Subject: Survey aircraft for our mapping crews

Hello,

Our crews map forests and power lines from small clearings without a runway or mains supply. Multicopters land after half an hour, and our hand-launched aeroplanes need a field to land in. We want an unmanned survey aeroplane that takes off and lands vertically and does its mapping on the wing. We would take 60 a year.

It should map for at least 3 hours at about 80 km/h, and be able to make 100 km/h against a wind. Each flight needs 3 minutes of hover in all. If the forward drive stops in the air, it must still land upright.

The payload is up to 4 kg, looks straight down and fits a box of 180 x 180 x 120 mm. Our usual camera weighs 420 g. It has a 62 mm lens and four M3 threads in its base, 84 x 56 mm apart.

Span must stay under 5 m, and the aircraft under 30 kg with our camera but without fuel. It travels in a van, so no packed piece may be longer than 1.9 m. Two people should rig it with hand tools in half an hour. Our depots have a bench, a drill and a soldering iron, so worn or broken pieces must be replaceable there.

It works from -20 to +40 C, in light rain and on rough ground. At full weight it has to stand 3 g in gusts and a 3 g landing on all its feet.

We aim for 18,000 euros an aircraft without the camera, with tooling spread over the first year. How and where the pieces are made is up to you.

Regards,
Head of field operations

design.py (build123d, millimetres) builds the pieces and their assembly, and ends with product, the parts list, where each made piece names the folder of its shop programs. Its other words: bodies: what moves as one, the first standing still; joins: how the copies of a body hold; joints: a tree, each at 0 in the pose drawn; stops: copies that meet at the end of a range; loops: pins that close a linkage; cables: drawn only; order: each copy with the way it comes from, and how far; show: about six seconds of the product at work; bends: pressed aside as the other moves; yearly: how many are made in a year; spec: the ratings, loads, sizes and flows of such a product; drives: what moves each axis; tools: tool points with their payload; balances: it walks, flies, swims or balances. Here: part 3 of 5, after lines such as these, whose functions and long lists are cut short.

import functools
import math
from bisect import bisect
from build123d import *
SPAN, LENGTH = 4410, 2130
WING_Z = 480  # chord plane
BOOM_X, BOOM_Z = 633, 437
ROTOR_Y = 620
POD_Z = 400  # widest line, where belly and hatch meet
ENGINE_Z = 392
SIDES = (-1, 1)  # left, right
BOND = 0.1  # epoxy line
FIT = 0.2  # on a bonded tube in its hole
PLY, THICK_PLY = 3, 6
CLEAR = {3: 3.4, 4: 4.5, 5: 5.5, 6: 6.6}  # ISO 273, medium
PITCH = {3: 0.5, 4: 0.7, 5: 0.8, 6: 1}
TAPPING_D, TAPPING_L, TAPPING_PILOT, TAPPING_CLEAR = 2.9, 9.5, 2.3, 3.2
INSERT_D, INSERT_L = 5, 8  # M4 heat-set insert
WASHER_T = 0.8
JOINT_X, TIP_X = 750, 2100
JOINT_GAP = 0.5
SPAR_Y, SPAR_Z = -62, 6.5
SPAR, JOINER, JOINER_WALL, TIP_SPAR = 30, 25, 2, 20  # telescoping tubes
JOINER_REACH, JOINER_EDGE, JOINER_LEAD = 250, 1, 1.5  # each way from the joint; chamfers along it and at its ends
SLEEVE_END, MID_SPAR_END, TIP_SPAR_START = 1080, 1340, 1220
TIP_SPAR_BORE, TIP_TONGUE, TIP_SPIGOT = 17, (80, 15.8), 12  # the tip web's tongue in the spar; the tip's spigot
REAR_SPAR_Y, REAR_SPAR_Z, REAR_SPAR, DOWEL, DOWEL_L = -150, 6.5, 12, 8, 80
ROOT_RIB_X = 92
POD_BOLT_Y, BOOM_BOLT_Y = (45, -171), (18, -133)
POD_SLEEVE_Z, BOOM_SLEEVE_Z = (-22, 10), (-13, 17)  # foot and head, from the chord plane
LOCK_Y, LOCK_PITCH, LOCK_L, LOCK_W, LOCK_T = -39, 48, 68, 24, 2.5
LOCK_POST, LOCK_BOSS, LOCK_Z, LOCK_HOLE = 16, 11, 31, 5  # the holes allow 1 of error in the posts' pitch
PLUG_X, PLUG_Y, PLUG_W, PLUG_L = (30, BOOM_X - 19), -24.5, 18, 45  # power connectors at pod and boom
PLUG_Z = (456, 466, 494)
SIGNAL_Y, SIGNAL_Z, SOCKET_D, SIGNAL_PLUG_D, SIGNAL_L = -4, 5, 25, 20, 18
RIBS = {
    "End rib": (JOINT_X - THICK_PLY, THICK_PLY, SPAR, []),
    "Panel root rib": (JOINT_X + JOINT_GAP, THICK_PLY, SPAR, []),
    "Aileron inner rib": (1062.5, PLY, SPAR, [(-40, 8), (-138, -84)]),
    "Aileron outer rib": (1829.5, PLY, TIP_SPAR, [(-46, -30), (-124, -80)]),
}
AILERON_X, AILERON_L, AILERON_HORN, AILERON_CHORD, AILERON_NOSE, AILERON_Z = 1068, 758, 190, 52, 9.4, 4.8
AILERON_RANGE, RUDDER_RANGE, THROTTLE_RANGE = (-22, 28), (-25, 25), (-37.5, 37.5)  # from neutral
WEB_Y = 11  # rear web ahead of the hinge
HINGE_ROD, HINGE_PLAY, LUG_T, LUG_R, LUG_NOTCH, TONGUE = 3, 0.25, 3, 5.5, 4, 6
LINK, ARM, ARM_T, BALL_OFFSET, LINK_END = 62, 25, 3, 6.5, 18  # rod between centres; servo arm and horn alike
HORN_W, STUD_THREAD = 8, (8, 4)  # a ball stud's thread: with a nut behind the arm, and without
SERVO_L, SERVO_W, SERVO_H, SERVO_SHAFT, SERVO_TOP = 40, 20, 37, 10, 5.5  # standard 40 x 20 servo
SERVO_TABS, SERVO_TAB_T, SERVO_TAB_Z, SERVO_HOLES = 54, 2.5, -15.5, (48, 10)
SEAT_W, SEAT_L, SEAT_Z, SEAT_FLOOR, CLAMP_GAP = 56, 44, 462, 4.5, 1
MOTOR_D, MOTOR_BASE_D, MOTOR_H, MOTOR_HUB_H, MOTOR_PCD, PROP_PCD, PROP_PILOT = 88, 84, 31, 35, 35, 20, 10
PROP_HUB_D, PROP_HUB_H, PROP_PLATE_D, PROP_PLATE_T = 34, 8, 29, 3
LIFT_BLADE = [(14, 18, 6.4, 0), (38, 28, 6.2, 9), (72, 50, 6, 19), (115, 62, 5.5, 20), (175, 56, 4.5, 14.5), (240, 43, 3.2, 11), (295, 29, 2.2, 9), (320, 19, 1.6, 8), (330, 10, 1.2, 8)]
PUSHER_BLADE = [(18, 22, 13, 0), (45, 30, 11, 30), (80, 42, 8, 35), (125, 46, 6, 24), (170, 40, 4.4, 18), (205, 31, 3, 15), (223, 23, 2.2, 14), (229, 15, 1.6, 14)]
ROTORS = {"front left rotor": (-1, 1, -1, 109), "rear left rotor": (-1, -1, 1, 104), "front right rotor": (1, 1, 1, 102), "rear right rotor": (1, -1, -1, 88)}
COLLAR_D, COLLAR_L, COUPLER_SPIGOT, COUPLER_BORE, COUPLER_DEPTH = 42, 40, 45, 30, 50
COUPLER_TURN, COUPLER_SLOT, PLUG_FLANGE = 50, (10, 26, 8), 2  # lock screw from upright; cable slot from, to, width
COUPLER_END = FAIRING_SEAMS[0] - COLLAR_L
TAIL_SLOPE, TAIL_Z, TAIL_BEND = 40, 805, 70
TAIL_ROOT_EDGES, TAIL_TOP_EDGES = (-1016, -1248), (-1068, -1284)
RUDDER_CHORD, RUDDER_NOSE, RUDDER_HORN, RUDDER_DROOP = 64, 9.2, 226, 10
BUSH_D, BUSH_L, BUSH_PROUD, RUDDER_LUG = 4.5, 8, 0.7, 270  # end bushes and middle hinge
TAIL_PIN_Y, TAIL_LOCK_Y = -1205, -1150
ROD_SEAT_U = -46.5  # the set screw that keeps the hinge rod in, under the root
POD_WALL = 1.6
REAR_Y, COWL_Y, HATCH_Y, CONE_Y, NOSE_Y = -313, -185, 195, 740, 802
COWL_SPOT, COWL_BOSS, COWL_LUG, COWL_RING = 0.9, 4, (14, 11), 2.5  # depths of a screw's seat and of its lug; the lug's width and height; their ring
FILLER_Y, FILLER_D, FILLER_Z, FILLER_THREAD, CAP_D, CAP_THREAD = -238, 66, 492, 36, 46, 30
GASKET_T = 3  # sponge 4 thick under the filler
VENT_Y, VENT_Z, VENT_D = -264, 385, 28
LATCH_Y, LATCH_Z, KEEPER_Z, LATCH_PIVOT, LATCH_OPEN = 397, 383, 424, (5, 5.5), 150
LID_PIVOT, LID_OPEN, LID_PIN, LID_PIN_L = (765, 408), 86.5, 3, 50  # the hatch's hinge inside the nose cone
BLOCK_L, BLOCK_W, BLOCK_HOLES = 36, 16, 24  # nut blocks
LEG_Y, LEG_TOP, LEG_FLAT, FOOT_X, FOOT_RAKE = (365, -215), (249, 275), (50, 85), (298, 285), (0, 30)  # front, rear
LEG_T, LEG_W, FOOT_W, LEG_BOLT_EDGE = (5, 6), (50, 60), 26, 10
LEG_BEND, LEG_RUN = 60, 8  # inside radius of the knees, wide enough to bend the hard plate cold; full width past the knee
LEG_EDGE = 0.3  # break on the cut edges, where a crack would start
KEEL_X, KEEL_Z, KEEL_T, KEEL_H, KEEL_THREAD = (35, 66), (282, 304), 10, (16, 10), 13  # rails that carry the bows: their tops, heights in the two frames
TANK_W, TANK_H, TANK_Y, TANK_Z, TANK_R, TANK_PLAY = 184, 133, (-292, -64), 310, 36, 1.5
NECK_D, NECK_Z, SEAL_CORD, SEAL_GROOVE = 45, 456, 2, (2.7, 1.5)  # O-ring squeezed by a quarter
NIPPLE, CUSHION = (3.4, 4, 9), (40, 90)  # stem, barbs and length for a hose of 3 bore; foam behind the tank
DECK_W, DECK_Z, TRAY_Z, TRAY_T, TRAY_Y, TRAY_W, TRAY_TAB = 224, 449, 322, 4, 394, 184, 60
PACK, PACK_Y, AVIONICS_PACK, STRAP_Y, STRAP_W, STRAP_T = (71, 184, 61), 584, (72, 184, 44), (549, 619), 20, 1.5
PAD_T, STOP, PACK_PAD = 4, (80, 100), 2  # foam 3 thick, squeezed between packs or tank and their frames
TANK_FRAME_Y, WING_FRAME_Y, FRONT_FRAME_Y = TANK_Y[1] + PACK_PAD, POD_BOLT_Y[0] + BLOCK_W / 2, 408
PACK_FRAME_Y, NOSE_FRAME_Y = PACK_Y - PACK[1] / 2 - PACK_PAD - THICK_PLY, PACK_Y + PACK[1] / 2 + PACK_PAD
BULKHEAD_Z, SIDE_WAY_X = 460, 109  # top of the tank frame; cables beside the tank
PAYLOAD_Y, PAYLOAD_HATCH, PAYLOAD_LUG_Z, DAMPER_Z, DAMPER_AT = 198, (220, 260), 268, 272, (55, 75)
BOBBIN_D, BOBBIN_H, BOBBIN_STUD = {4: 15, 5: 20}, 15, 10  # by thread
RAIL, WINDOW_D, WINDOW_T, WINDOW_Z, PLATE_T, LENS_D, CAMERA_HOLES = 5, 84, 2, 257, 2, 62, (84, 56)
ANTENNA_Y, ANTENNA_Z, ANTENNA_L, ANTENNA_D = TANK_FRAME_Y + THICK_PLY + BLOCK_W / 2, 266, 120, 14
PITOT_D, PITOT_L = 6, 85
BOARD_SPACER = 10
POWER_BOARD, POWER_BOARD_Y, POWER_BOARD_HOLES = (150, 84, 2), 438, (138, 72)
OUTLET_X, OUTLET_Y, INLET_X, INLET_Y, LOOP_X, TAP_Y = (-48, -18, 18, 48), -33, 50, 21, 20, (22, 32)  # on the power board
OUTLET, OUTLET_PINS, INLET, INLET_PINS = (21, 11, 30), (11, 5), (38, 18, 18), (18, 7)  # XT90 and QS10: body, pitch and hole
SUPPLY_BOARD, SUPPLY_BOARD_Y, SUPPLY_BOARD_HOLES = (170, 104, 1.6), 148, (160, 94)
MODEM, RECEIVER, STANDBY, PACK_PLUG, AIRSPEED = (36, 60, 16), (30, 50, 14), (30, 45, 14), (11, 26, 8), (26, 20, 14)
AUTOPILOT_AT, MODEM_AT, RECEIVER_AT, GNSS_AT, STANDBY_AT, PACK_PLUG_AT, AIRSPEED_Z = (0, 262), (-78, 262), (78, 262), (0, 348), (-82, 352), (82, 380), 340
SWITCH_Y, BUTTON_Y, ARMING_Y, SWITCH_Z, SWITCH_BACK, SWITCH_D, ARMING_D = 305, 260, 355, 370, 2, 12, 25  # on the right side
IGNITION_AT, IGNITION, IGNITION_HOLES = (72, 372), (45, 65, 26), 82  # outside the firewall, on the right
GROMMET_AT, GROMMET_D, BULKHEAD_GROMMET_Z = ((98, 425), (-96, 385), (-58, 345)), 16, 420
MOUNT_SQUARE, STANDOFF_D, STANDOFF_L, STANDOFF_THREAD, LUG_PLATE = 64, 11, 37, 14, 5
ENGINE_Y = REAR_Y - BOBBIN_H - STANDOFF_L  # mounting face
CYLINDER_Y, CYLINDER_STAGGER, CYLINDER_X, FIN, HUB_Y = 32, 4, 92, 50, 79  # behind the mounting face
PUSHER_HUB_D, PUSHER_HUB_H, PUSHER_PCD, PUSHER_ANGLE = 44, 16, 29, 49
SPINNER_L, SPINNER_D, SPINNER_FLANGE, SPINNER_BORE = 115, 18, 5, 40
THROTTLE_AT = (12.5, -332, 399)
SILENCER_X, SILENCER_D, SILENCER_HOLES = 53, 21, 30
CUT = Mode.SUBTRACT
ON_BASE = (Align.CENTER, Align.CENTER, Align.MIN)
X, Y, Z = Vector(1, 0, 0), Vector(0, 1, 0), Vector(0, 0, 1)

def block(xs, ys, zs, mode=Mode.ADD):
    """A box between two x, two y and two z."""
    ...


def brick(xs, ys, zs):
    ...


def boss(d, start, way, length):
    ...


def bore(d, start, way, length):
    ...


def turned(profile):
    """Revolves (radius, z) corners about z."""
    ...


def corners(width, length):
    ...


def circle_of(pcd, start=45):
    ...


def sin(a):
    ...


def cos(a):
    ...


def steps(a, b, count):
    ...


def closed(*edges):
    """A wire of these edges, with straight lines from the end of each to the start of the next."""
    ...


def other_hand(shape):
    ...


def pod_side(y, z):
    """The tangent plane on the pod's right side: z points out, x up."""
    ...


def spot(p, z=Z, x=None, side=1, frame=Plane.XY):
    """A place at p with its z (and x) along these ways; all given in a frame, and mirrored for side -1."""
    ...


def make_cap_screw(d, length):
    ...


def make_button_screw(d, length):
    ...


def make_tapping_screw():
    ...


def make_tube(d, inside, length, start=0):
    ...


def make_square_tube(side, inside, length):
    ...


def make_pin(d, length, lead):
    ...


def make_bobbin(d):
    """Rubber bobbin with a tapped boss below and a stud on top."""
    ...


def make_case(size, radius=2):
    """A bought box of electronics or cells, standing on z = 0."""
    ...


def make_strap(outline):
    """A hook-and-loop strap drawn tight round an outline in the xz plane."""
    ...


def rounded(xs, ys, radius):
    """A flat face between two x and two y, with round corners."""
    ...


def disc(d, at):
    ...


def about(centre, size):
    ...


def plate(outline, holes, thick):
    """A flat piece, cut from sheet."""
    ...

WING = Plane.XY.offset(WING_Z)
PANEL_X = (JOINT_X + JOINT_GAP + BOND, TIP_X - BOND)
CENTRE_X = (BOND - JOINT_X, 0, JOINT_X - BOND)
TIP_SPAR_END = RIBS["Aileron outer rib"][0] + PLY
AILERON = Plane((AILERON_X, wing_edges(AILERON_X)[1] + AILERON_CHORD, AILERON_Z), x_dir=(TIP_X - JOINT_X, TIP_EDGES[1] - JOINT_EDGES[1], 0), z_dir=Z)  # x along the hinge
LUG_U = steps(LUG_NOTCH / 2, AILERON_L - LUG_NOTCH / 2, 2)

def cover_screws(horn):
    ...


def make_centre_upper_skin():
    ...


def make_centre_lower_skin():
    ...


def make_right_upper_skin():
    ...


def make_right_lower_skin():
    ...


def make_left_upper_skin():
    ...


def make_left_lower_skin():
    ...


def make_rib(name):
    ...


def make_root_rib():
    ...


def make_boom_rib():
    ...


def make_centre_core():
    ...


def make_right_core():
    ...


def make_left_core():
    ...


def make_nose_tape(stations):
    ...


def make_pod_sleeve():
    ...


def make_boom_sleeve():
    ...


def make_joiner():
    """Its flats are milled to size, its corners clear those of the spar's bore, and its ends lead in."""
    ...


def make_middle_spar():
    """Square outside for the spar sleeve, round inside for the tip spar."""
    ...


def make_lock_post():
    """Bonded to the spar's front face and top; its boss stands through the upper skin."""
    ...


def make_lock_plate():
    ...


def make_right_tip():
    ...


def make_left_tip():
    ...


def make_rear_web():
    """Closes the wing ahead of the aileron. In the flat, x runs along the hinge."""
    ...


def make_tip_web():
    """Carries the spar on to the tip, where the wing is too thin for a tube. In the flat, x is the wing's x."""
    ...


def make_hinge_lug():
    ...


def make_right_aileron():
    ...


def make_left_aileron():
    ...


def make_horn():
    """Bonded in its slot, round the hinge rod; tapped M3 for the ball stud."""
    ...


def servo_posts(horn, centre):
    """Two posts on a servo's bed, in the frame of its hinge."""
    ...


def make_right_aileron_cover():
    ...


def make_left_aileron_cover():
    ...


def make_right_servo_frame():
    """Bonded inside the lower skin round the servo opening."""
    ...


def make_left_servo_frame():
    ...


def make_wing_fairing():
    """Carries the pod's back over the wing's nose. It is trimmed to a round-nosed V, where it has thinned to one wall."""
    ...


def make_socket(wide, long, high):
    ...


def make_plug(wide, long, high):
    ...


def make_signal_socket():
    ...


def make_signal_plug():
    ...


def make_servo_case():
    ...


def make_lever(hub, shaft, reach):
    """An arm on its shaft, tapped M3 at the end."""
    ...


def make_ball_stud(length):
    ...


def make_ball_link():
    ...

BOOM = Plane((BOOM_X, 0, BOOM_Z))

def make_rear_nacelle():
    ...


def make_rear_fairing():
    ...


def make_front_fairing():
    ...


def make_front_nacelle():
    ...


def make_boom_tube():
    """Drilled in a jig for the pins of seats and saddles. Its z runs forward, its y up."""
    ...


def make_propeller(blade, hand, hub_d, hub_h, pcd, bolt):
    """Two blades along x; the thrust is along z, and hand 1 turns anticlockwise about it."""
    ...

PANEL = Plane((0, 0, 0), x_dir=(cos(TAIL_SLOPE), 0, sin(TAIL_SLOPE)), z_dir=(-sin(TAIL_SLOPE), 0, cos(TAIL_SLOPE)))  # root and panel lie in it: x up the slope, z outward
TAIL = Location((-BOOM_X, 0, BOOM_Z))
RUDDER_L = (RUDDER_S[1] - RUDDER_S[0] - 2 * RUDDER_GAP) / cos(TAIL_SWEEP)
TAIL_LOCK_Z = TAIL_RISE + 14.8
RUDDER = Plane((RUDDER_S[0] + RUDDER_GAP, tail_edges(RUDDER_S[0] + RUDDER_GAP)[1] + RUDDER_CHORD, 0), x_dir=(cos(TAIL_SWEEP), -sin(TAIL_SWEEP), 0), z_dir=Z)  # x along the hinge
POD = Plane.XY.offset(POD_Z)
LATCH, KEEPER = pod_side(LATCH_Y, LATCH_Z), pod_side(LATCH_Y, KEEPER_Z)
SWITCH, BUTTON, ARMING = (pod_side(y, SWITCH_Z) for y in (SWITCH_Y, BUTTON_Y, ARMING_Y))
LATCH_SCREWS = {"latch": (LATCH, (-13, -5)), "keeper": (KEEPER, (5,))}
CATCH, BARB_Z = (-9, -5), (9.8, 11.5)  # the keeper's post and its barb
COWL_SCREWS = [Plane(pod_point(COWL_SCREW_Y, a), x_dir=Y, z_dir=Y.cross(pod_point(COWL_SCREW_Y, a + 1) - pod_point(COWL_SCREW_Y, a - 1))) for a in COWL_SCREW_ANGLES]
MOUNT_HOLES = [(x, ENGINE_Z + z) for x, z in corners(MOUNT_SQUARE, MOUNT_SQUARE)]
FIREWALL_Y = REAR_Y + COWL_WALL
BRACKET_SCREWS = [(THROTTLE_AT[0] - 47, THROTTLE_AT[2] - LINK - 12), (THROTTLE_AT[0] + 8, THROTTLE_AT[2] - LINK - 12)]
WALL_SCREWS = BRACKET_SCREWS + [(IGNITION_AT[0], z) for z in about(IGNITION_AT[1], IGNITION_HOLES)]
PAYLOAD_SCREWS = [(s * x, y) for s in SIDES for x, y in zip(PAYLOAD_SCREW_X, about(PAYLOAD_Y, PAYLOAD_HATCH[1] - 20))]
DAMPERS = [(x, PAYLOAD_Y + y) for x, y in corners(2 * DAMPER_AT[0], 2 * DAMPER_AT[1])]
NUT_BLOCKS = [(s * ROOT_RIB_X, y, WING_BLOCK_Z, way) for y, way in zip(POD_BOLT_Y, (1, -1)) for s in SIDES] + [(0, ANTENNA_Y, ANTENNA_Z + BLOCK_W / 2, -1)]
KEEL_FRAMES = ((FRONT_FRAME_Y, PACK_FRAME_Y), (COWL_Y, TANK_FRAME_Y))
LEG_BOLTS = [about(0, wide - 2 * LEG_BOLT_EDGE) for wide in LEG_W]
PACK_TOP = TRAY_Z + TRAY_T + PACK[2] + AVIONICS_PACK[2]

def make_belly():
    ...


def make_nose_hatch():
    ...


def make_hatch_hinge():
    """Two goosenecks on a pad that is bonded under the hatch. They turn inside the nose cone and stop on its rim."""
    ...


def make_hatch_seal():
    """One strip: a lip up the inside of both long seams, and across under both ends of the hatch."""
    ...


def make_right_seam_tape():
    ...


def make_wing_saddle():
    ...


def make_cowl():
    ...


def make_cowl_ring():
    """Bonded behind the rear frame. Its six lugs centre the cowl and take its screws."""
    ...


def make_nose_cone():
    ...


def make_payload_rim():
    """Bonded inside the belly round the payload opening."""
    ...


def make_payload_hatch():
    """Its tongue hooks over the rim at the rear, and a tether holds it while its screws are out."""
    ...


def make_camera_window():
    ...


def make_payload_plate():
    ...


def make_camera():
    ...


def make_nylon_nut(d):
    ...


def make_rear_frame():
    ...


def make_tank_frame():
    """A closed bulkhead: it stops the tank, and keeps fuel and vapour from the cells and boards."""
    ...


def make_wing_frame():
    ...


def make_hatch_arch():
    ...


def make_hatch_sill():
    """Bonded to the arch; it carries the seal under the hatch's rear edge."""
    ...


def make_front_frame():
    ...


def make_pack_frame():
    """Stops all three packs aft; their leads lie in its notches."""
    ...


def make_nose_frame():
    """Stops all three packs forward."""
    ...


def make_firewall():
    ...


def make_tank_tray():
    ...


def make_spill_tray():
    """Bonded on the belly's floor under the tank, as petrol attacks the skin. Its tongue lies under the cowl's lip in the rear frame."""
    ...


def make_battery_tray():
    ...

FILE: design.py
def make_deck():
    rear = WING_FRAME_Y + THICK_PLY
    outline = rounded(about(0, DECK_W), (rear, FRONT_FRAME_Y + THICK_PLY), 3).fuse(*(rounded(about(s * 40, 30), (WING_FRAME_Y, rear + 1), 0) for s in SIDES))
    holes = [disc(CLEAR[3], (x, SUPPLY_BOARD_Y + y)) for x, y in corners(*SUPPLY_BOARD_HOLES)]
    holes += [rounded(about(s * 96, 18), (80, 180), 8) for s in SIDES] + [rounded((-60, -36), (318, 368), 8), rounded((36, 60), (318, 368), 8), rounded((-45, 45), (108, 168), 10)]
    return plate(outline, holes + [rounded((s * 72, s * DECK_W), (WING_FRAME_Y, rear + 7), 0) for s in SIDES], PLY)


def make_nut_block():
    """Tapped M6 upright for a wing bolt or the antenna, and twice M4 across for its frame."""
    with BuildPart() as nut:
        Box(BLOCK_L, BLOCK_W, BLOCK_W)
        Hole(6 / 2)
        for s in SIDES:
            bore(4, (s * BLOCK_HOLES / 2, -BLOCK_W / 2, 0), Y, BLOCK_W)
    return nut.part


def leg_shape(k):
    """Bend angle and straight length of bow k, so that its round feet stand on the floor."""
    def reach(angle):
        length = (LEG_TOP[k] - LEG_T[k] - LEG_BEND * (1 - cos(angle)) + LEG_EDGE * cos(angle)) / sin(angle)
        return LEG_FLAT[k] + LEG_BEND * sin(angle) + length * cos(angle), length

    angle = min(range(30, 75), key=lambda a: abs(reach(a)[0] - FOOT_X[k]))
    return angle, reach(angle)[1]


def leg_outline(k, length):
    """One leg in the flat, from the end of its bend to the foot, which may be raked aft."""
    r, c, y, half = FOOT_W / 2, length - FOOT_W / 2, -FOOT_RAKE[k], LEG_W[k] / 2
    return closed(Edge.make_line((0, -half), (LEG_RUN, -half)), Edge.make_three_point_arc((c, y - r), (length, y), (c, y + r)), Edge.make_line((LEG_RUN, half), (0, half)))


def make_leg_bow(k):
    (angle, length), thick, ys = leg_shape(k), LEG_T[k], about(0, LEG_W[k])
    hinge = Axis((LEG_FLAT[k], 0, -thick - LEG_BEND), Y)
    root = Plane.YZ.offset(LEG_FLAT[k]) * rounded(ys, (-thick, 0), 0)
    leg = Solid.extrude(Face(leg_outline(k, length)), -Z * thick).moved(Location((LEG_FLAT[k], 0, 0))).rotate(hinge, angle)
    with BuildPart() as bow:
        block((0, LEG_FLAT[k]), ys, (-thick, 0))
        add([Solid.revolve(root, angle, hinge), leg])
        chamfer([e for e in bow.edges().filter_by(Axis.Y, reverse=True) if e.length > thick + 1], LEG_EDGE)
        for y in LEG_BOLTS[k]:
            bore(CLEAR[5], (KEEL_X[k], y, 0), -Z, thick)
        mirror(about=Plane.YZ)
    return bow.part


def make_front_legs():
    return make_leg_bow(0)


def make_rear_legs():
    return make_leg_bow(1)


def keel_outline(k):
    """A rail in the flat: its x is the pod's y, its y the pod's z. It is bonded through two frames, and the bow lies across its foot."""
    (aft, fore), (first, second), top = about(LEG_Y[k], LEG_W[k]), KEEL_FRAMES[k], KEEL_Z[k]
    deep, slim = (top - high for high in KEEL_H)
    shoulder = [(fore, deep - 3), (first, deep - 3)] if fore < first else []
    return Face(Wire.make_polygon([(aft, LEG_TOP[k]), (fore, LEG_TOP[k]), *shoulder, (first, deep), (first + 10, deep), (second - 4, slim), (second + 10, slim), (second + 10, top),
                                   (aft + 8, top), (aft, top - 8)]))


def make_keel_rail(k):
    with BuildPart() as rail:
        extrude(keel_outline(k), KEEL_T, dir=Z)
        for y in LEG_BOLTS[k]:
            for d, depth in ((5, KEEL_THREAD), (5 - PITCH[5], KEEL_THREAD + 3)):
                bore(d, (LEG_Y[k] + y, LEG_TOP[k], KEEL_T / 2), Y, depth)
    return rail.part


def make_front_rail():
    return make_keel_rail(0)


def make_rear_rail():
    return make_keel_rail(1)


# ---- draw latch: x points up, z out of the shell
def make_latch_base():
    u, z = LATCH_PIVOT
    with BuildPart() as base:
        extrude(rounded((-18, u + 5), about(0, 16), 3), 2)
        block(about(u, 7), about(0, 8), (2, z + 3.5))
        boss(2.5, (u, -8, z), Y, 16)
        for u in LATCH_SCREWS["latch"][1]:
            bore(TAPPING_CLEAR, (u, 0, 0), Z, 2)
    return base.part


def make_latch_strap():
    """A rubber loop with a finger tab. It is stretched over the keeper's barb and draws the hatch down."""
    u, z = LATCH_PIVOT
    hook = LATCH.to_local_coords(KEEPER.from_local_coords((CATCH[1], 0, 7.5))).X - 0.4
    with BuildPart() as strap:
        extrude(Plane.XY.offset(z - 2.5) * rounded((u - 2.2, hook + 12), about(0, 16), 2), 4.3)
        block((u - 3, hook), about(0, 8.6), (0, 10), CUT)
        bore(2.6, (u, -8, z), Y, 16)
    return strap.part


def make_latch_keeper():
    with BuildPart() as keeper:
        extrude(rounded((CATCH[0], 10), about(0, 16), 3), 2)
        block(CATCH, about(0, 8), (2, BARB_Z[1]))
        block((CATCH[0], CATCH[1] + 1), about(0, 8), BARB_Z)
        bore(TAPPING_CLEAR, (*LATCH_SCREWS["keeper"][1], 0, 0), Z, 2)
    return keeper.part


def make_backing(places):
    """Bonded inside the shell behind a latch or keeper."""
    with BuildPart() as backing:
        extrude(rounded((min(places) - 6, max(places) + 6), about(0, 14), 3), 8, dir=-Z)
        for u in places:
            bore(TAPPING_PILOT, (u, 0, 0), -Z, 8)
    return backing.part


def make_latch_backing():
    return make_backing(LATCH_SCREWS["latch"][1])


def make_keeper_backing():
    return make_backing(LATCH_SCREWS["keeper"][1])


def make_vent():
    with BuildPart() as vent:
        turned([(0, -3.5), ((VENT_D - 4) / 2, -3.5), ((VENT_D - 4) / 2, 0), (VENT_D / 2, 0), (VENT_D / 2, 2), (0, 2)])
        bore(VENT_D - 8, (0, 0, -3.5), Z, 4)
        with BuildSketch():
            with GridLocations(4, 1, 4, 1):
                SlotOverall(13, 2, rotation=90)
        extrude(amount=3, mode=CUT)
    return vent.part


def make_grommet():
    with BuildPart() as grommet:
        turned([(6, -8), (GROMMET_D / 2, -8), (GROMMET_D / 2, 0), (GROMMET_D / 2 + 2, 0), (GROMMET_D / 2 + 2, 1.5), (6, 1.5)])
    return grommet.part


def nipple(start, way):
    """Two barbs for the fuel hose."""
    stem, barb, length = NIPPLE
    outline = [(0, -1), (stem / 2, -1), *((d / 2, z) for k in (1, 2) for d, z in ((stem, k * length / 3), (barb, k * length / 3))), (stem / 2 - 0.2, length), (0, length)]
    add(Plane(start, z_dir=way) * Solid.revolve(Face(Wire.make_polygon([(r, 0, z) for r, z in outline])), 360, Axis.Z))


def make_tank():
    """Blow-moulded, 5 litres, with a screwed neck and a filtered pickup. It stands on z = 0, at the pod's y."""
    def body(inset):
        box = brick(about(0, TANK_W - 2 * inset), (TANK_Y[0] + inset, TANK_Y[1] - inset), (inset, TANK_H - inset))
        box = box.fillet(TANK_R - inset, box.edges().filter_by(Axis.Y))
        return box.fillet(5 - inset, box.faces().sort_by(Axis.Y)[0].edges() + box.faces().sort_by(Axis.Y)[-1].edges())

    with BuildPart() as tank:
        add(body(0))
        boss(NECK_D, (0, FILLER_Y, TANK_H - 1), Z, NECK_Z - TANK_Z - TANK_H + 1)
        nipple((GROMMET_AT[2][0], TANK_Y[0], GROMMET_AT[2][1] - TANK_Z), -Y)
        add(body(1.8), mode=CUT)
        bore(FILLER_THREAD, (0, FILLER_Y, TANK_H - 5), Z, 40)
        bore(2, (GROMMET_AT[2][0], TANK_Y[0] + 3, GROMMET_AT[2][1] - TANK_Z), -Y, NIPPLE[2] + 3)
    return tank.part


def make_filler_neck():
    """Stays on the tank: its shoulder seals on the tank's neck and its flange, at z = 0, on the cowl, so that overflow runs off outside."""
    drop, r, (wide, deep) = FILLER_Z - 3 - NECK_Z, FILLER_THREAD / 2, SEAL_GROOVE
    shoulder = [(r, deep - drop), (r + wide, deep - drop), (r + wide, -drop), (NECK_D / 2, -drop), (NECK_D / 2, 4 - drop), (r, 7 - drop)]
    with BuildPart() as neck:
        turned([(0, -drop - 12), (r, -drop - 12), *shoulder, (r, 0), (FILLER_D / 2, 0), (FILLER_D / 2, 4), (FILLER_D / 2 - 3, 6), (CAP_D / 2 + 1, 6), (CAP_D / 2 + 1, 2), (0, 2)])
        bore(CAP_THREAD, (0, 0, 2), -Z, drop + 14)
    return neck.part


def make_fuel_cap():
    with BuildPart() as cap:
        turned([(0, 1), (12, 1), (12, -8), (CAP_THREAD / 2, -8), (CAP_THREAD / 2, 2), (CAP_D / 2, 2), (CAP_D / 2, 7), (0, 7)])
        block(about(0, 8), about(0, 34), (7, 10))
    return cap.part


def make_filler_gasket():
    return make_tube(FILLER_D, NECK_D + 3, GASKET_T)


def make_ignition():
    with BuildPart() as unit:
        add(make_case(IGNITION))
        extrude(rounded(about(0, 16), about(0, IGNITION_HOLES + 12), 4), 2)
        for y in about(0, IGNITION_HOLES):
            bore(CLEAR[4], (0, y, 0), Z, 2)
    return unit.part


def make_filler_seal():
    with BuildPart() as seal:
        Torus((FILLER_THREAD + SEAL_CORD) / 2, SEAL_CORD / 2)
    return seal.part


def make_antenna():
    with BuildPart() as antenna:
        turned([(0, 20), (3, 20), (3, 0), (ANTENNA_D / 2, 0), (ANTENNA_D / 2, -30), (8, -32), (8, 8 - ANTENNA_L), (5, -ANTENNA_L), (0, -ANTENNA_L)])
    return antenna.part


def make_board(size, holes, pins=()):
    return plate(rounded(about(0, size[0]), about(0, size[1]), 3), [*(disc(3.2, p) for p in corners(*holes)), *pins], size[2])


def make_power_board():
    pairs = [(x, OUTLET_Y, *OUTLET_PINS) for x in OUTLET_X] + [(s * INLET_X, INLET_Y, *INLET_PINS) for s in SIDES] + [(0, INLET_Y, 2 * LOOP_X, INLET_PINS[1])]
    return make_board(POWER_BOARD, POWER_BOARD_HOLES, [disc(d, (at, y)) for x, y, pitch, d in pairs for at in about(x, pitch)])


def make_supply_board():
    return make_board(SUPPLY_BOARD, SUPPLY_BOARD_HOLES)


def make_board_spacer():
    with BuildPart() as spacer:
        with BuildSketch():
            RegularPolygon(2.75, 6, major_radius=False)
            Circle(3 / 2, mode=CUT)
        extrude(amount=BOARD_SPACER)
    return spacer.part


def make_autopilot():
    with BuildPart() as pilot:
        extrude(rounded(about(0, 45), about(0, 95), 4), 16)
        extrude(Plane.XY.offset(16) * rounded(about(0, 38), about(0, 38), 3), 16)
    return pilot.part


def make_gnss():
    with BuildPart() as gnss:
        Cylinder(27, 16, align=ON_BASE)
        fillet(gnss.edges().sort_by(Axis.Z)[-1], 6)
    return gnss.part


def make_panel_switch(body, knob, reach):
    """A toggle or a push button on a threaded bush."""
    with BuildPart() as switch:
        block(about(0, body[0]), about(0, body[1]), (-body[2], -SWITCH_BACK))
        block(about(0, 12), about(0, 0.8), (-body[2] - 6, -body[2]))
        boss(SWITCH_D, (0, 0, -SWITCH_BACK), Z, 11)
        boss(knob, (0, 0, 0), Z, reach)
    return switch.part


def make_arming_socket():
    with BuildPart() as socket:
        turned([(0, -26), ((ARMING_D - FIT) / 2, -26), ((ARMING_D - FIT) / 2, BOND), (17, BOND), (17, 3), (0, 3)])
        bore(20, (0, 0, 3), -Z, 16)
    return socket.part


def make_arming_plug():
    """Closes the link between the packs. Its grip has an eye for a lanyard."""
    with BuildPart() as plug:
        turned([(0, -12), (10.02, -12), (10.02, 3), (13, 3), (13, 12), (0, 12)])
        extrude(Plane.XY.offset(12) * rounded(about(0, 8), about(0, 22), 3), 16)
        bore(7, (-4, 0, 21), X, 8)
    return plug.part


def make_nut(d, flats, high):
    with BuildPart() as nut:
        with BuildSketch():
            RegularPolygon(flats / 2, 6, major_radius=False)
            Circle(d / 2, mode=CUT)
        extrude(amount=high)
    return nut.part


# ================================================================ engine: z runs aft from the mounting face, y is up
ENGINE = Plane((0, ENGINE_Y, ENGINE_Z), x_dir=X, z_dir=-Y)
THROTTLE = Plane(THROTTLE_AT, x_dir=X, z_dir=Y)  # x along the shaft, y down to its servo
cylinder_at = lambda s: CYLINDER_Y + s * CYLINDER_STAGGER

def make_engine():
    """Flat twin: crankcase, finned cylinders with their plug caps, and the carburettor on the back plate."""
    carb = ENGINE.to_local_coords(Vector(THROTTLE_AT))
    with BuildPart() as engine:
        turned([(0, 0), (25, 0), (25, 54), (17, 60), (15, HUB_Y - 12), (0, HUB_Y - 12)])
        for angle in (45, 135):
            with BuildSketch():
                SlotCenterToCenter(MOUNT_SQUARE * math.sqrt(2), 13, rotation=angle)
            extrude(amount=LUG_PLATE)
        for s in SIDES:
            boss(38, (0, 0, cylinder_at(s)), X * s, CYLINDER_X)
            for x in steps(44, CYLINDER_X - 2, 7):
                extrude(Plane.YZ.offset(s * x) * rounded(about(0, FIN), about(cylinder_at(s), FIN - 4), 10), 1, both=True)
            block(about(s * SILENCER_X, 16), (-FIN / 2, 0), about(cylinder_at(s), SILENCER_HOLES + 10))
            boss(15, (s * CYLINDER_X, 0, cylinder_at(s)), X * s, 18)
            boss(10, (s * (CYLINDER_X + 11), 0, cylinder_at(s)), -Z, 20)
            for dz in (-SILENCER_HOLES / 2, SILENCER_HOLES / 2):
                bore(4, (s * SILENCER_X, -FIN / 2, cylinder_at(s) + dz), Y, 12)
        block(about(0, 18), about(carb.Y, 28), (carb.Z - 8, 0))
        bore(13, (0, carb.Y, carb.Z - 8), Z, 3)
        bore(5, (9, carb.Y, carb.Z), -X, 17)
        nipple((-9, carb.Y - 8, carb.Z + 15), -X)
        bore(15.1, (0, 0, 12), Z, HUB_Y)
        for x, y in corners(MOUNT_SQUARE, MOUNT_SQUARE):
            bore(CLEAR[5], (x, y, 0), Z, LUG_PLATE)
    return engine.part


def make_crankshaft():
    with BuildPart() as crank:
        turned([(0, 12.2), (7.5, 12.2), (7.5, HUB_Y - 11.8), (PUSHER_HUB_D / 2, HUB_Y - 11.8), (PUSHER_HUB_D / 2, HUB_Y), (PROP_PILOT / 2 - 0.03, HUB_Y), (PROP_PILOT / 2 - 0.03, HUB_Y + PUSHER_HUB_H + 8), (0, HUB_Y + PUSHER_HUB_H + 8)])
        for x, y in circle_of(PUSHER_PCD):
            bore(5, (x, y, HUB_Y), -Z, 11.8)
    return crank.part


def make_silencer():
    """z = 0 bears on the exhaust port; x runs aft."""
    with BuildPart() as silencer:
        boss(SILENCER_D, (-34, 0, -4 - SILENCER_D / 2), X, 55)
        block(about(0, SILENCER_HOLES + 10), about(0, 14), (-SILENCER_D - 5, 0))
        boss(11, (-26, 0, -SILENCER_D), -Z, 14)
        bore(9, (-26, 0, -SILENCER_D), -Z, 14)
        for s in SIDES:
            bore(CLEAR[4], (s * SILENCER_HOLES / 2, 0, 0), -Z, SILENCER_D + 5)
    return silencer.part


def make_standoff():
    with BuildPart() as standoff:
        Cylinder(STANDOFF_D / 2, STANDOFF_L, align=ON_BASE)
        chamfer(standoff.edges().filter_by(GeomType.CIRCLE), 0.4)
        bore(5 - PITCH[5], (0, 0, 0), Z, STANDOFF_L)
        bore(5, (0, 0, 0), Z, STANDOFF_THREAD)
        bore(5, (0, 0, STANDOFF_L), -Z, STANDOFF_THREAD)
    return standoff.part


SPINNER = [(PUSHER_HUB_D / 2, 0), (PUSHER_HUB_D / 2, SPINNER_FLANGE), (SPINNER_D / 2, SPINNER_FLANGE), (SPINNER_D / 2, SPINNER_L - 14), (4, SPINNER_L)]


def make_spinner():
    """Clamps the pusher; its long nose takes the starter."""
    with BuildPart() as spinner:
        turned([(0, 0), *SPINNER, (0, SPINNER_L)])
        bore(PROP_PILOT, (0, 0, 0), Z, SPINNER_BORE)
        for x, y in circle_of(PUSHER_PCD):
            bore(CLEAR[5], (x, y, 0), Z, SPINNER_FLANGE)
    return spinner.part


def make_throttle_bracket():
    """In the frame of the throttle shaft."""
    wall = REAR_Y - THROTTLE_AT[1]
    centre = LINK + SERVO_SHAFT
    screws = [THROTTLE.to_local_coords(Vector(x, REAR_Y, z)) for x, z in BRACKET_SCREWS]
    with BuildPart() as bracket:
        block((SERVO_TAB_Z - 10, SERVO_TAB_Z), about(centre, SERVO_TABS + 2), (SERVO_W / 2, wall))
        block((screws[0].X - 6, screws[1].X + 6), about(screws[0].Y, 20), (wall - 2, wall))
        add(servo_posts(0, centre).mirror(Plane.XY))
        for p in screws:
            bore(CLEAR[4], p, -Z, 2)
    return bracket.part


# ================================================================ where the linkages, rotors and boards lie in the aircraft
AILERON_AT, PANEL_AT = Plane(Location(WING) * Location(AILERON)), Plane(TAIL * Location(PANEL))
RUDDER_AT = Plane(Location(PANEL_AT) * Location(RUDDER))
# frame of the hinge, its mirror side, place of the horn along it, way that the servo's case points, droop as it stands, range
LINKAGES = {"left aileron": (AILERON_AT, -1, AILERON_HORN, 1, 0, AILERON_RANGE), "right aileron": (AILERON_AT, 1, AILERON_HORN, 1, 0, AILERON_RANGE),
            "left ruddervator": (RUDDER_AT, 1, RUDDER_HORN, 1, RUDDER_DROOP, RUDDER_RANGE), "right ruddervator": (RUDDER_AT, -1, RUDDER_HORN, 1, RUDDER_DROOP, RUDDER_RANGE),
            "throttle": (THROTTLE, 1, 0, -1, 0, THROTTLE_RANGE)}
arm_of = lambda droop: Vector(0, sin(droop), -cos(droop)) * ARM
LINKS, SURFACES = list(LINKAGES.values()), list(LINKAGES.values())[:4]
MOTORS = [(Vector(side * BOOM_X, fore * ROTOR_Y, SEAT_Z), Vector(cos(angle), sin(angle), 0)) for side, fore, _, angle in ROTORS.values()]
PUSHER_WAY = Vector(cos(PUSHER_ANGLE), sin(PUSHER_ANGLE), 0)
PUSHROD_L = 45
DECK_TOP, TRAY_TOP = DECK_Z + PLY, TRAY_Z + TRAY_T
POWER_Z, SUPPLY_Z = TRAY_TOP + BOARD_SPACER, DECK_TOP + BOARD_SPACER
BOARDS = [(POWER_BOARD_Y, POWER_BOARD_HOLES, TRAY_Z, TRAY_TOP, POWER_BOARD[2]), (SUPPLY_BOARD_Y, SUPPLY_BOARD_HOLES, DECK_Z, DECK_TOP, SUPPLY_BOARD[2])]
BOARD_POSTS = [(x, y + dy, under, top, thick) for y, holes, under, top, thick in BOARDS for x, dy in corners(*holes)]
PLATE_Z = DAMPER_Z + BOBBIN_H
PITOT_TIP = LENGTH + TAIL_TOP_EDGES[1]
LOCK_WAY = Vector(sin(COUPLER_TURN), 0, cos(COUPLER_TURN))
LOCKS = [Vector(s * JOINT_X, LOCK_Y, WING_Z + LOCK_Z) for s in SIDES] + [Vector(0, TAIL_LOCK_Y, BOOM_Z + TAIL_LOCK_Z)]
VENT = pod_side(VENT_Y, VENT_Z)
AILERON_ROD_U, TAIL_ROD_U = (JOINT_X + JOINT_GAP - AILERON_X, AILERON_L + PLY), (ROD_SEAT_U + 6, RUDDER_L + BUSH_L)
COWL_SEATS = [(seat, s) for s in SIDES for seat in COWL_SCREWS]
PACKS_OUTLINE = [(PACK[0] + 0.5, TRAY_Z), (PACK[0] + 0.5, TRAY_TOP + PACK[2]), (AVIONICS_PACK[0] / 2, PACK_TOP)]
CUSHION_T = TANK_Y[0] - FIREWALL_Y - THICK_PLY

if __name__ == "__main__":
    at = lambda x, y, z: Location((x, y, z))
    wing, pod = Location(WING), Location(POD)
    upright = lambda y: spot((0, y + THICK_PLY, 0), -Y, X)
    along_span = lambda s, x, y=SPAR_Y, z=SPAR_Z: spot((x, y, z), X, Y, s, WING)
    on_booms = lambda shape: [at(s * BOOM_X, 0, BOOM_Z) * shape for s in SIDES]
    opposite = lambda frame: spot((0, 0, 0), Z, -X, -1, frame)
    tapping, washer, insert = make_tapping_screw(), make_tube(9, 4.3, WASHER_T), make_tube(INSERT_D, 4, INSERT_L, -INSERT_L)
    cap, button = functools.cache(make_cap_screw), functools.cache(make_button_screw)
    lift_propeller = lambda hand: make_propeller(LIFT_BLADE, hand, PROP_HUB_D, PROP_HUB_H, PROP_PCD, 3)

    def each(shape, places):
        return [place * shape for place in places]

    def ribs(name):
        inner, thick = RIBS[name][:2]
        return each(make_rib(name), [spot((x, 0, WING_Z), X, Y) for x in (-inner - thick, inner)])

    def on_blocks(shape, rise):
        return each(shape, [spot((x + s * BLOCK_HOLES / 2, y + way * (BLOCK_W / 2 + THICK_PLY + rise), z), Y * way) for x, y, z, way in NUT_BLOCKS for s in SIDES])

    def on_keel(shape, k):
        return each(shape, [spot((s * KEEL_X[k] - KEEL_T / 2, 0, 0), X, Y) for s in SIDES])

    def rod(us):
        return make_pin(HINGE_ROD, us[1] - us[0], 0.7)

    def on_motors(shape, z, places=((0, 0),), turning=True, way=Z):
        return each(shape, [spot((*p, z), way, X, 1, Plane(centre, x_dir=blade if turning else X, z_dir=Z)) for centre, blade in MOTORS for p in places])

    def on_links(shape, places, links=LINKS):
        return each(shape, [spot(p, z, x, side, frame) for frame, side, horn, way, droop, _ in links for p, z, x in places(X * horn, way, arm_of(droop))])

    assembly = Compound(children=[
        # pod
        pod * make_belly(),  # Belly-1
        pod * make_nose_hatch(),  # Nose hatch-1
        pod * make_hatch_hinge(),  # Hatch hinge-1
        spot((-LID_PIN_L / 2, *LID_PIVOT), X) * make_pin(LID_PIN, LID_PIN_L, 0.3),  # Hinge pin-1
        pod * make_hatch_seal(),  # Hatch seal-1
        pod * make_wing_saddle(),  # Wing saddle-1
        pod * other_hand(make_right_seam_tape()),  # Left seam tape-1
        pod * make_right_seam_tape(),  # Right seam tape-1
        pod * make_cowl(),  # Cowl-1
        at(0, 0, 0) * make_cowl_ring(),  # Cowl ring-1
        pod * make_nose_cone(),  # Nose cone-1
        upright(COWL_Y) * make_rear_frame(),  # Rear frame-1
        upright(TANK_FRAME_Y) * make_tank_frame(),  # Tank frame-1
        at(0, TANK_FRAME_Y + THICK_PLY / 2, BULKHEAD_Z) * make_case((204, THICK_PLY, 3)),  # Bulkhead seal-1
        upright(WING_FRAME_Y) * make_wing_frame(),  # Wing frame-1
        upright(HATCH_Y - THICK_PLY / 2) * make_hatch_arch(),  # Hatch arch-1
        upright(HATCH_Y + THICK_PLY / 2) * make_hatch_sill(),  # Hatch sill-1
        upright(FRONT_FRAME_Y) * make_front_frame(),  # Front frame-1
        upright(PACK_FRAME_Y) * make_pack_frame(),  # Pack frame-1
        upright(NOSE_FRAME_Y) * make_nose_frame(),  # Nose frame-1
        upright(FIREWALL_Y) * make_firewall(),  # Firewall-1
        at(0, 0, TANK_Z - TRAY_T) * make_tank_tray(),  # Tank tray-1
        at(0, 0, 0) * make_spill_tray(),  # Spill tray-1
        at(0, 0, TRAY_Z) * make_battery_tray(),  # Battery tray-1
        *each(make_case((*STOP, PACK_PAD)), [spot((0, PACK_Y + s * PACK[1] / 2, PACK_TOP - STOP[1] / 2), Y * s, X) for s in SIDES] + [spot((0, TANK_Y[1], TANK_Z + TANK_H / 2), Y, X)]),  # Stop pad
        at(0, 0, DECK_Z) * make_deck(),  # Deck-1
        *each(make_nut_block(), [at(x, y, z) for x, y, z, _ in NUT_BLOCKS]),  # Nut block
        *on_blocks(washer, 0),  # Block washer
        *on_blocks(cap(4, 20), WASHER_T),  # Block screw, thread lock
        *each(insert, [spot((0, 0, -COWL_BOSS), Z, X, s, seat) for seat, s in COWL_SEATS]),  # Cowl insert
        *each(button(4, 10), [spot((0, 0, -COWL_SPOT), Z, X, s, seat) for seat, s in COWL_SEATS]),  # Cowl screw, thread lock
        *on_keel(make_front_rail(), 0),  # Front rail
        *on_keel(make_rear_rail(), 1),  # Rear rail
        at(0, LEG_Y[0], LEG_TOP[0]) * make_front_legs(),  # Front legs-1
        at(0, LEG_Y[1], LEG_TOP[1]) * make_rear_legs(),  # Rear legs-1
        *each(cap(5, 16), [spot((s * KEEL_X[k], LEG_Y[k] + y, LEG_TOP[k] - LEG_T[k]), -Z) for k in (0, 1) for s in SIDES for y in LEG_BOLTS[k]]),  # Leg bolt, thread lock
        *each(make_latch_base(), [spot((0, 0, BOND), Z, X, s, LATCH) for s in SIDES]),  # Hatch latch
        *each(make_latch_strap(), [spot((0, 0, BOND), Z, X, s, LATCH) for s in SIDES]),  # Latch strap
        *each(make_latch_keeper(), [spot((0, 0, BOND), Z, X, s, KEEPER) for s in SIDES]),  # Latch keeper
        *each(make_latch_backing(), [spot((0, 0, -POD_WALL - 1.5 * BOND), Z, X, s, LATCH) for s in SIDES]),  # Latch backing
        *each(make_keeper_backing(), [spot((0, 0, -POD_WALL - 1.5 * BOND), Z, X, s, KEEPER) for s in SIDES]),  # Keeper backing
        *each(tapping, [spot((u, 0, 2 + BOND), Z, X, s, frame) for frame, places in LATCH_SCREWS.values() for s in SIDES for u in places]),  # Latch screw
        *each(make_vent(), [spot((0, 0, -1.5), Z, X, s, VENT) for s in SIDES]),  # Vent
        *each(make_grommet(), [spot((x, REAR_Y, z), -Y) for x, z in GROMMET_AT] + [spot((s * SIDE_WAY_X, TANK_FRAME_Y + THICK_PLY, BULKHEAD_GROMMET_Z), Y) for s in SIDES]),  # Grommet
        # payload bay
        pod * make_payload_rim(),  # Payload rim-1
        pod * make_payload_hatch(),  # Payload hatch-1
        at(0, PAYLOAD_Y, WINDOW_Z) * make_camera_window(),  # Camera window-1
        *each(insert, [spot((x, y, PAYLOAD_LUG_Z), -Z) for x, y in PAYLOAD_SCREWS]),  # Rim insert
        *each(button(4, 12), [spot((x, y, PAYLOAD_LUG_Z - 4), -Z) for x, y in PAYLOAD_SCREWS]),  # Hatch screw
        *each(make_bobbin(4), [at(x, y, DAMPER_Z) for x, y in DAMPERS]),  # Payload damper
        *each(button(4, 8), [spot((x, y, DAMPER_Z - 4), -Z) for x, y in DAMPERS]),  # Damper screw
        at(0, PAYLOAD_Y, PLATE_Z) * make_payload_plate(),  # Payload plate-1
        *each(make_nylon_nut(4), [at(x, y, PLATE_Z + PLATE_T) for x, y in DAMPERS]),  # Damper nut
        at(0, PAYLOAD_Y, PLATE_Z + PLATE_T) * make_camera(),  # Survey camera-1
        *each(button(3, 8), [spot((x, PAYLOAD_Y + y, PLATE_Z), -Z) for x, y in corners(*CAMERA_HOLES)]),  # Camera screw
        # fuel, cells and electronics
        at(0, 0, TANK_Z) * make_tank(),  # Fuel tank-1
        at(0, (COWL_Y + TANK_FRAME_Y) / 2, 0) * make_strap(rounded(about(0, TANK_W), (TANK_Z - TRAY_T, TANK_Z + TANK_H), TANK_R)),  # Tank strap-1
        spot((0, TANK_Y[0], TANK_Z + TANK_H / 2), -Y, X) * make_case((*CUSHION, CUSHION_T)),  # Tank cushion-1
        at(0, FILLER_Y, FILLER_Z - 3) * make_filler_neck(),  # Filler neck-1
        at(0, FILLER_Y, FILLER_Z - 3) * make_fuel_cap(),  # Fuel cap-1
        at(0, FILLER_Y, FILLER_Z - 3 - GASKET_T) * make_filler_gasket(),  # Filler gasket-1
        at(0, FILLER_Y, NECK_Z + SEAL_GROOVE[1] / 2) * make_filler_seal(),  # Filler seal-1
        spot((IGNITION_AT[0], REAR_Y, IGNITION_AT[1]), -Y, X) * make_ignition(),  # Ignition unit-1
        *each(make_case(PACK, 4), [at(s * (PACK[0] + 0.5) / 2, PACK_Y, TRAY_TOP) for s in SIDES]),  # Lift battery
        at(0, PACK_Y, TRAY_TOP + PACK[2]) * make_case(AVIONICS_PACK, 4),  # Avionics battery-1
        *each(make_strap(Face(Wire.make_polygon(PACKS_OUTLINE + [(-x, z) for x, z in PACKS_OUTLINE[::-1]]))), [at(0, y, 0) for y in STRAP_Y]),  # Battery strap
        at(*PACK_PLUG_AT, DECK_TOP) * make_case(PACK_PLUG),  # Avionics connector-1
        Location(ARMING) * make_arming_socket(),  # Arming socket-1
        Location(ARMING) * make_arming_plug(),  # Arming plug-1
        at(0, POWER_BOARD_Y, POWER_Z) * make_power_board(),  # Power board-1
        *each(make_case(OUTLET), [at(x, POWER_BOARD_Y + OUTLET_Y, POWER_Z + POWER_BOARD[2]) for x in OUTLET_X]),  # Outlet connector
        *each(make_socket(*INLET), [spot((s * INLET_X, POWER_BOARD_Y + INLET_Y, POWER_Z + POWER_BOARD[2] + INLET[2]), -Z) for s in SIDES]),  # Pack socket
        *each(make_plug(*INLET), [spot((s * INLET_X, POWER_BOARD_Y + INLET_Y, POWER_Z + POWER_BOARD[2] + INLET[2]), -Z) for s in SIDES]),  # Pack plug
        at(0, SUPPLY_BOARD_Y, SUPPLY_Z) * make_supply_board(),  # Supply board-1
        *each(make_board_spacer(), [at(x, y, top) for x, y, _, top, _ in BOARD_POSTS]),  # Board spacer
        *each(button(3, 8), [spot((x, y, under), -Z) for x, y, under, _, _ in BOARD_POSTS]),  # Spacer screw
        *each(button(3, 6), [at(x, y, top + BOARD_SPACER + thick) for x, y, _, top, thick in BOARD_POSTS]),  # Board screw
        at(*AUTOPILOT_AT, DECK_TOP) * make_case((40, 88, PAD_T)),  # Autopilot pad-1
        at(*AUTOPILOT_AT, DECK_TOP + PAD_T) * make_autopilot(),  # Autopilot-1
        at(*MODEM_AT, DECK_TOP) * make_case(MODEM),  # Radio modem-1
        at(*RECEIVER_AT, DECK_TOP) * make_case(RECEIVER),  # Receiver-1
        at(*GNSS_AT, DECK_TOP) * make_gnss(),  # Satellite receiver-1
        at(*STANDBY_AT, DECK_TOP) * make_case(STANDBY),  # Standby regulator-1
        Location(SWITCH) * make_panel_switch((28, 16, 20), 5, 24),  # Avionics switch-1
        Location(BUTTON) * make_panel_switch((16, 16, 14), 9, 12),  # Stop button-1
        *each(make_nut(SWITCH_D, 18, 6), [Location(seat.offset(BOND)) for seat in (SWITCH, BUTTON)]),  # Switch nut
        spot((0, NOSE_FRAME_Y + THICK_PLY, AIRSPEED_Z), Y, X) * make_case(AIRSPEED),  # Airspeed sensor-1
        spot((0, PITOT_TIP, POD_Z), -Y) * make_tube(PITOT_D, 2, PITOT_L),  # Pitot tube-1
        at(0, ANTENNA_Y, ANTENNA_Z) * make_antenna(),  # Antenna-1
        # engine
        *each(make_tube(10, 5.3, 1), [spot((x, FIREWALL_Y + THICK_PLY, z), Y) for x, z in MOUNT_HOLES]),  # Firewall washer
        *each(cap(5, 14), [spot((x, FIREWALL_Y + THICK_PLY + 1, z), Y) for x, z in MOUNT_HOLES]),  # Firewall screw, thread lock
        *each(make_bobbin(5), [spot((x, REAR_Y, z), -Y) for x, z in MOUNT_HOLES]),  # Engine isolator
        *each(make_standoff(), [spot((x, REAR_Y - BOBBIN_H, z), -Y) for x, z in MOUNT_HOLES]),  # Standoff
        *each(cap(5, 16), [spot((x, ENGINE_Y - LUG_PLATE, z), -Y) for x, z in MOUNT_HOLES]),  # Engine screw, thread lock
        Location(ENGINE) * make_engine(),  # Engine-1
        spot((0, 0, 0), Z, PUSHER_WAY, 1, ENGINE) * make_crankshaft(),  # Crankshaft-1
        spot((0, 0, 0), X, -Z, 1, THROTTLE) * make_lever(10, 4.94, 19.8),  # Throttle lever-1
        *each(make_silencer(), [spot((s * SILENCER_X, -FIN / 2, cylinder_at(s)), Y, Z, 1, ENGINE) for s in SIDES]),  # Silencer
        *each(cap(4, 35), [spot((s * SILENCER_X, -FIN / 2 - SILENCER_D - 5, cylinder_at(s) + k * SILENCER_HOLES / 2), -Y, X, 1, ENGINE) for s in SIDES for k in SIDES]),  # Silencer screw, thread lock
        spot((0, 0, HUB_Y + PUSHER_HUB_H), -Z, PUSHER_WAY, 1, ENGINE) * make_propeller(PUSHER_BLADE, -1, PUSHER_HUB_D, PUSHER_HUB_H, PUSHER_PCD, 5),  # Pusher propeller-1
        spot((0, 0, HUB_Y + PUSHER_HUB_H), Z, PUSHER_WAY, 1, ENGINE) * make_spinner(),  # Spinner-1
        *each(cap(5, 30), [spot((*p, HUB_Y + PUSHER_HUB_H + SPINNER_FLANGE), Z, X, 1, ENGINE) for p in circle_of(PUSHER_PCD, 45 + PUSHER_ANGLE)]),  # Hub screw, thread lock
        Location(THROTTLE) * make_throttle_bracket(),  # Throttle bracket-1
        *each(cap(4, 20), [spot((x, FIREWALL_Y + THICK_PLY + WASHER_T, z), Y) for x, z in WALL_SCREWS]),  # Bracket screw
        *each(washer, [spot((x, FIREWALL_Y + THICK_PLY, z), Y) for x, z in WALL_SCREWS]),  # Bracket washer
        *each(make_nylon_nut(4), [spot((x, REAR_Y - 2, z), -Y) for x, z in WALL_SCREWS]),  # Bracket nut
        # centre wing
        wing * make_centre_upper_skin(),  # Centre upper skin-1
        wing * make_centre_lower_skin(),  # Centre lower skin-1
        wing * make_centre_core(),  # Centre core-1
        wing * make_nose_tape(CENTRE_X),  # Centre nose tape-1
        wing * make_wing_fairing(),  # Wing fairing-1
        along_span(1, -JOINT_X) * make_square_tube(SPAR, JOINER + FIT, 2 * JOINT_X),  # Main spar-1
        along_span(1, -JOINT_X, REAR_SPAR_Y, REAR_SPAR_Z) * make_tube(REAR_SPAR, DOWEL + BOND, 2 * JOINT_X),  # Rear spar-1
        *each(make_root_rib(), [at(s * ROOT_RIB_X, 0, WING_Z) for s in SIDES]),  # Root rib
        *each(make_boom_rib(), [at(s * BOOM_X, 0, WING_Z) for s in SIDES]),  # Boom rib
        *ribs("End rib"),  # End rib
        *each(make_pod_sleeve(), [at(s * ROOT_RIB_X, y, WING_Z + POD_SLEEVE_Z[1]) for s in SIDES for y in POD_BOLT_Y]),  # Pod sleeve
        *each(cap(6, 45), [at(s * ROOT_RIB_X, y, WING_Z + POD_SLEEVE_Z[1]) for s in SIDES for y in POD_BOLT_Y]),  # Wing bolt
        *each(make_boom_sleeve(), [at(s * BOOM_X, y, WING_Z + BOOM_SLEEVE_Z[1]) for s in SIDES for y in BOOM_BOLT_Y]),  # Boom sleeve
        *each(cap(6, 40), [at(s * BOOM_X, y, WING_Z + BOOM_SLEEVE_Z[1]) for s in SIDES for y in BOOM_BOLT_Y]),  # Boom bolt
        *each(make_socket(PLUG_W, PLUG_L, PLUG_Z[2] - PLUG_Z[1]), [at(s * x, PLUG_Y, PLUG_Z[1]) for s in SIDES for x in PLUG_X]),  # Power socket
        *each(make_plug(PLUG_W, PLUG_L, PLUG_Z[1] - PLUG_Z[0]), [at(s * x, PLUG_Y, PLUG_Z[1]) for s in SIDES for x in PLUG_X]),  # Power plug
        *each(make_lock_post(), [Location(lock + X * (s * k * LOCK_PITCH / 2)) for s, lock in zip(SIDES, LOCKS) for k in SIDES]),  # Lock post
        *each(insert, [Location(lock + X * (s * k * LOCK_PITCH / 2)) for s, lock in zip((-1, 1, 1), LOCKS) for k in SIDES]),  # Lock insert
        *each(make_lock_plate(), [Location(lock) for lock in LOCKS]),  # Lock plate
        *each(button(4, 10), [Location(lock + Vector(k * LOCK_PITCH / 2, 0, LOCK_T)) for lock in LOCKS for k in SIDES]),  # Lock screw
        *each(make_signal_socket(), [along_span(s, JOINT_X, SIGNAL_Y, SIGNAL_Z) for s in SIDES] + [spot((0, COUPLER_END + COUPLER_DEPTH, 0), -Y, X, s, BOOM) for s in SIDES]),  # Signal socket
        *each(make_signal_plug(), [along_span(s, JOINT_X, SIGNAL_Y, SIGNAL_Z) for s in SIDES] + [spot((0, COUPLER_END + COUPLER_DEPTH, 0), -Y, X, s, BOOM) for s in SIDES]),  # Signal plug
        # outer panels
        wing * make_left_upper_skin(),  # Left upper skin-1
        wing * make_left_lower_skin(),  # Left lower skin-1
        wing * make_right_upper_skin(),  # Right upper skin-1
        wing * make_right_lower_skin(),  # Right lower skin-1
        wing * make_left_core(),  # Left core-1
        wing * make_right_core(),  # Right core-1
        wing * other_hand(make_nose_tape(steps(*PANEL_X, 6))),  # Left nose tape-1
        wing * make_nose_tape(steps(*PANEL_X, 6)),  # Right nose tape-1
        wing * make_left_tip(),  # Left tip-1
        wing * make_right_tip(),  # Right tip-1
        *each(make_joiner(), [along_span(s, JOINT_X - JOINER_REACH) for s in SIDES]),  # Joiner
        *each(make_square_tube(SPAR, JOINER + FIT, SLEEVE_END - JOINT_X - JOINT_GAP), [along_span(s, JOINT_X + JOINT_GAP) for s in SIDES]),  # Spar sleeve
        *each(make_middle_spar(), [along_span(s, JOINT_X + JOINER_REACH + 1) for s in SIDES]),  # Middle spar
        *each(make_tube(TIP_SPAR, TIP_SPAR_BORE, TIP_SPAR_END - TIP_SPAR_START), [along_span(s, TIP_SPAR_START) for s in SIDES]),  # Tip spar

        *each(make_tube(REAR_SPAR, DOWEL + BOND, RIBS["Aileron inner rib"][0] + PLY - JOINT_X - JOINT_GAP), [along_span(s, JOINT_X + JOINT_GAP, REAR_SPAR_Y, REAR_SPAR_Z) for s in SIDES]),  # Drag spar
        *each(make_pin(DOWEL, DOWEL_L, 0.8), [along_span(s, JOINT_X - DOWEL_L / 2, REAR_SPAR_Y, REAR_SPAR_Z) for s in SIDES] + [spot((-DOWEL_L / 2, TAIL_PIN_Y, TAIL_Z), X)]),  # Dowel
        *ribs("Panel root rib"),  # Panel root rib
        *ribs("Aileron inner rib"),  # Aileron inner rib
        *ribs("Aileron outer rib"),  # Aileron outer rib
        *each(make_rear_web(), [spot((0, WEB_Y + PLY * (s > 0), 0), -Y * s, X, s, AILERON_AT) for s in SIDES]),  # Rear web
        *each(make_tip_web(), [spot((0, SPAR_Y + s * THICK_PLY / 2, 0), -Y * s, X, s, WING) for s in SIDES]),  # Tip web
        *each(make_hinge_lug(), [spot((u - LUG_T / 2, 0, 0), X, Y, s, AILERON_AT) for s in SIDES for u in LUG_U]),  # Hinge lug
        opposite(AILERON_AT) * make_left_aileron(),  # Left aileron-1
        Location(AILERON_AT) * make_right_aileron(),  # Right aileron-1
        *each(rod(AILERON_ROD_U), [spot((AILERON_ROD_U[0], 0, 0), X, Y, s, AILERON_AT) for s in SIDES]),  # Aileron hinge rod
        opposite(AILERON_AT) * make_left_servo_frame(),  # Left servo frame-1
        Location(AILERON_AT) * make_right_servo_frame(),  # Right servo frame-1
        opposite(AILERON_AT) * make_left_aileron_cover(),  # Left aileron cover-1
        Location(AILERON_AT) * make_right_aileron_cover(),  # Right aileron cover-1
        # servos and linkages
        *on_links(make_servo_case(), lambda u, way, arm: [(u + Y * LINK, X, Y * way)]),  # Servo
        *on_links(make_lever(12, 5.94, 15.8), lambda u, way, arm: [(u + Y * LINK, X, arm)]),  # Servo arm
        *on_links(tapping, lambda u, way, arm: [(u + (SERVO_TAB_Z + SERVO_TAB_T, LINK - way * SERVO_SHAFT + y, z), X, Y) for y, z in corners(*SERVO_HOLES)]),  # Servo screw
        *on_links(tapping, lambda u, way, arm: [((*p, -SERVO_W / 2 - 1.5), -Z, X) for p in cover_screws(u.X)], SURFACES),  # Cover screw
        *on_links(make_horn(), lambda u, way, arm: [(u - X * ARM_T / 2, X, arm)], SURFACES),  # Horn
        *on_links(make_ball_stud(STUD_THREAD[0]), lambda u, way, arm: [(u + arm + (BALL_OFFSET, y, 0), X, Y) for y in (LINK, 0)], SURFACES),  # Ball stud
        *on_links(make_nylon_nut(3), lambda u, way, arm: [(u + arm + (-ARM_T / 2, y, 0), -X, Y) for y in (LINK, 0)], SURFACES),  # Stud nut
        *on_links(make_ball_stud(STUD_THREAD[1]), lambda u, way, arm: [(u + arm + (BALL_OFFSET, y, 0), X, Y) for y in (LINK, 0)], LINKS[4:]),  # Throttle stud, thread lock
        *on_links(make_ball_link(), lambda u, way, arm: [(u + arm + (BALL_OFFSET, y, 0), X, x) for y, x in ((LINK, -Y), (0, Y))]),  # Ball link
        *on_links(make_nut(3, 5.5, 2.4), lambda u, way, arm: [(u + arm + (BALL_OFFSET, y, 0) + z * LINK_END, z, Z) for y, z in ((LINK, -Y), (0, Y))]),  # Rod nut
        *on_links(make_tube(3, 0, PUSHROD_L, -PUSHROD_L), lambda u, way, arm: [(u + arm + (BALL_OFFSET, (LINK + PUSHROD_L) / 2, 0), Y, X)]),  # Pushrod
        # booms
        *each(make_boom_tube(), [spot((s * BOOM_X, 0, BOOM_Z), Y, -X) for s in SIDES]),  # Boom tube
        *on_booms(make_front_nacelle()),  # Front nacelle
        *on_booms(make_front_fairing()),  # Front fairing
        *on_booms(make_rear_fairing()),  # Rear fairing
        *on_booms(make_rear_nacelle()),  # Rear nacelle
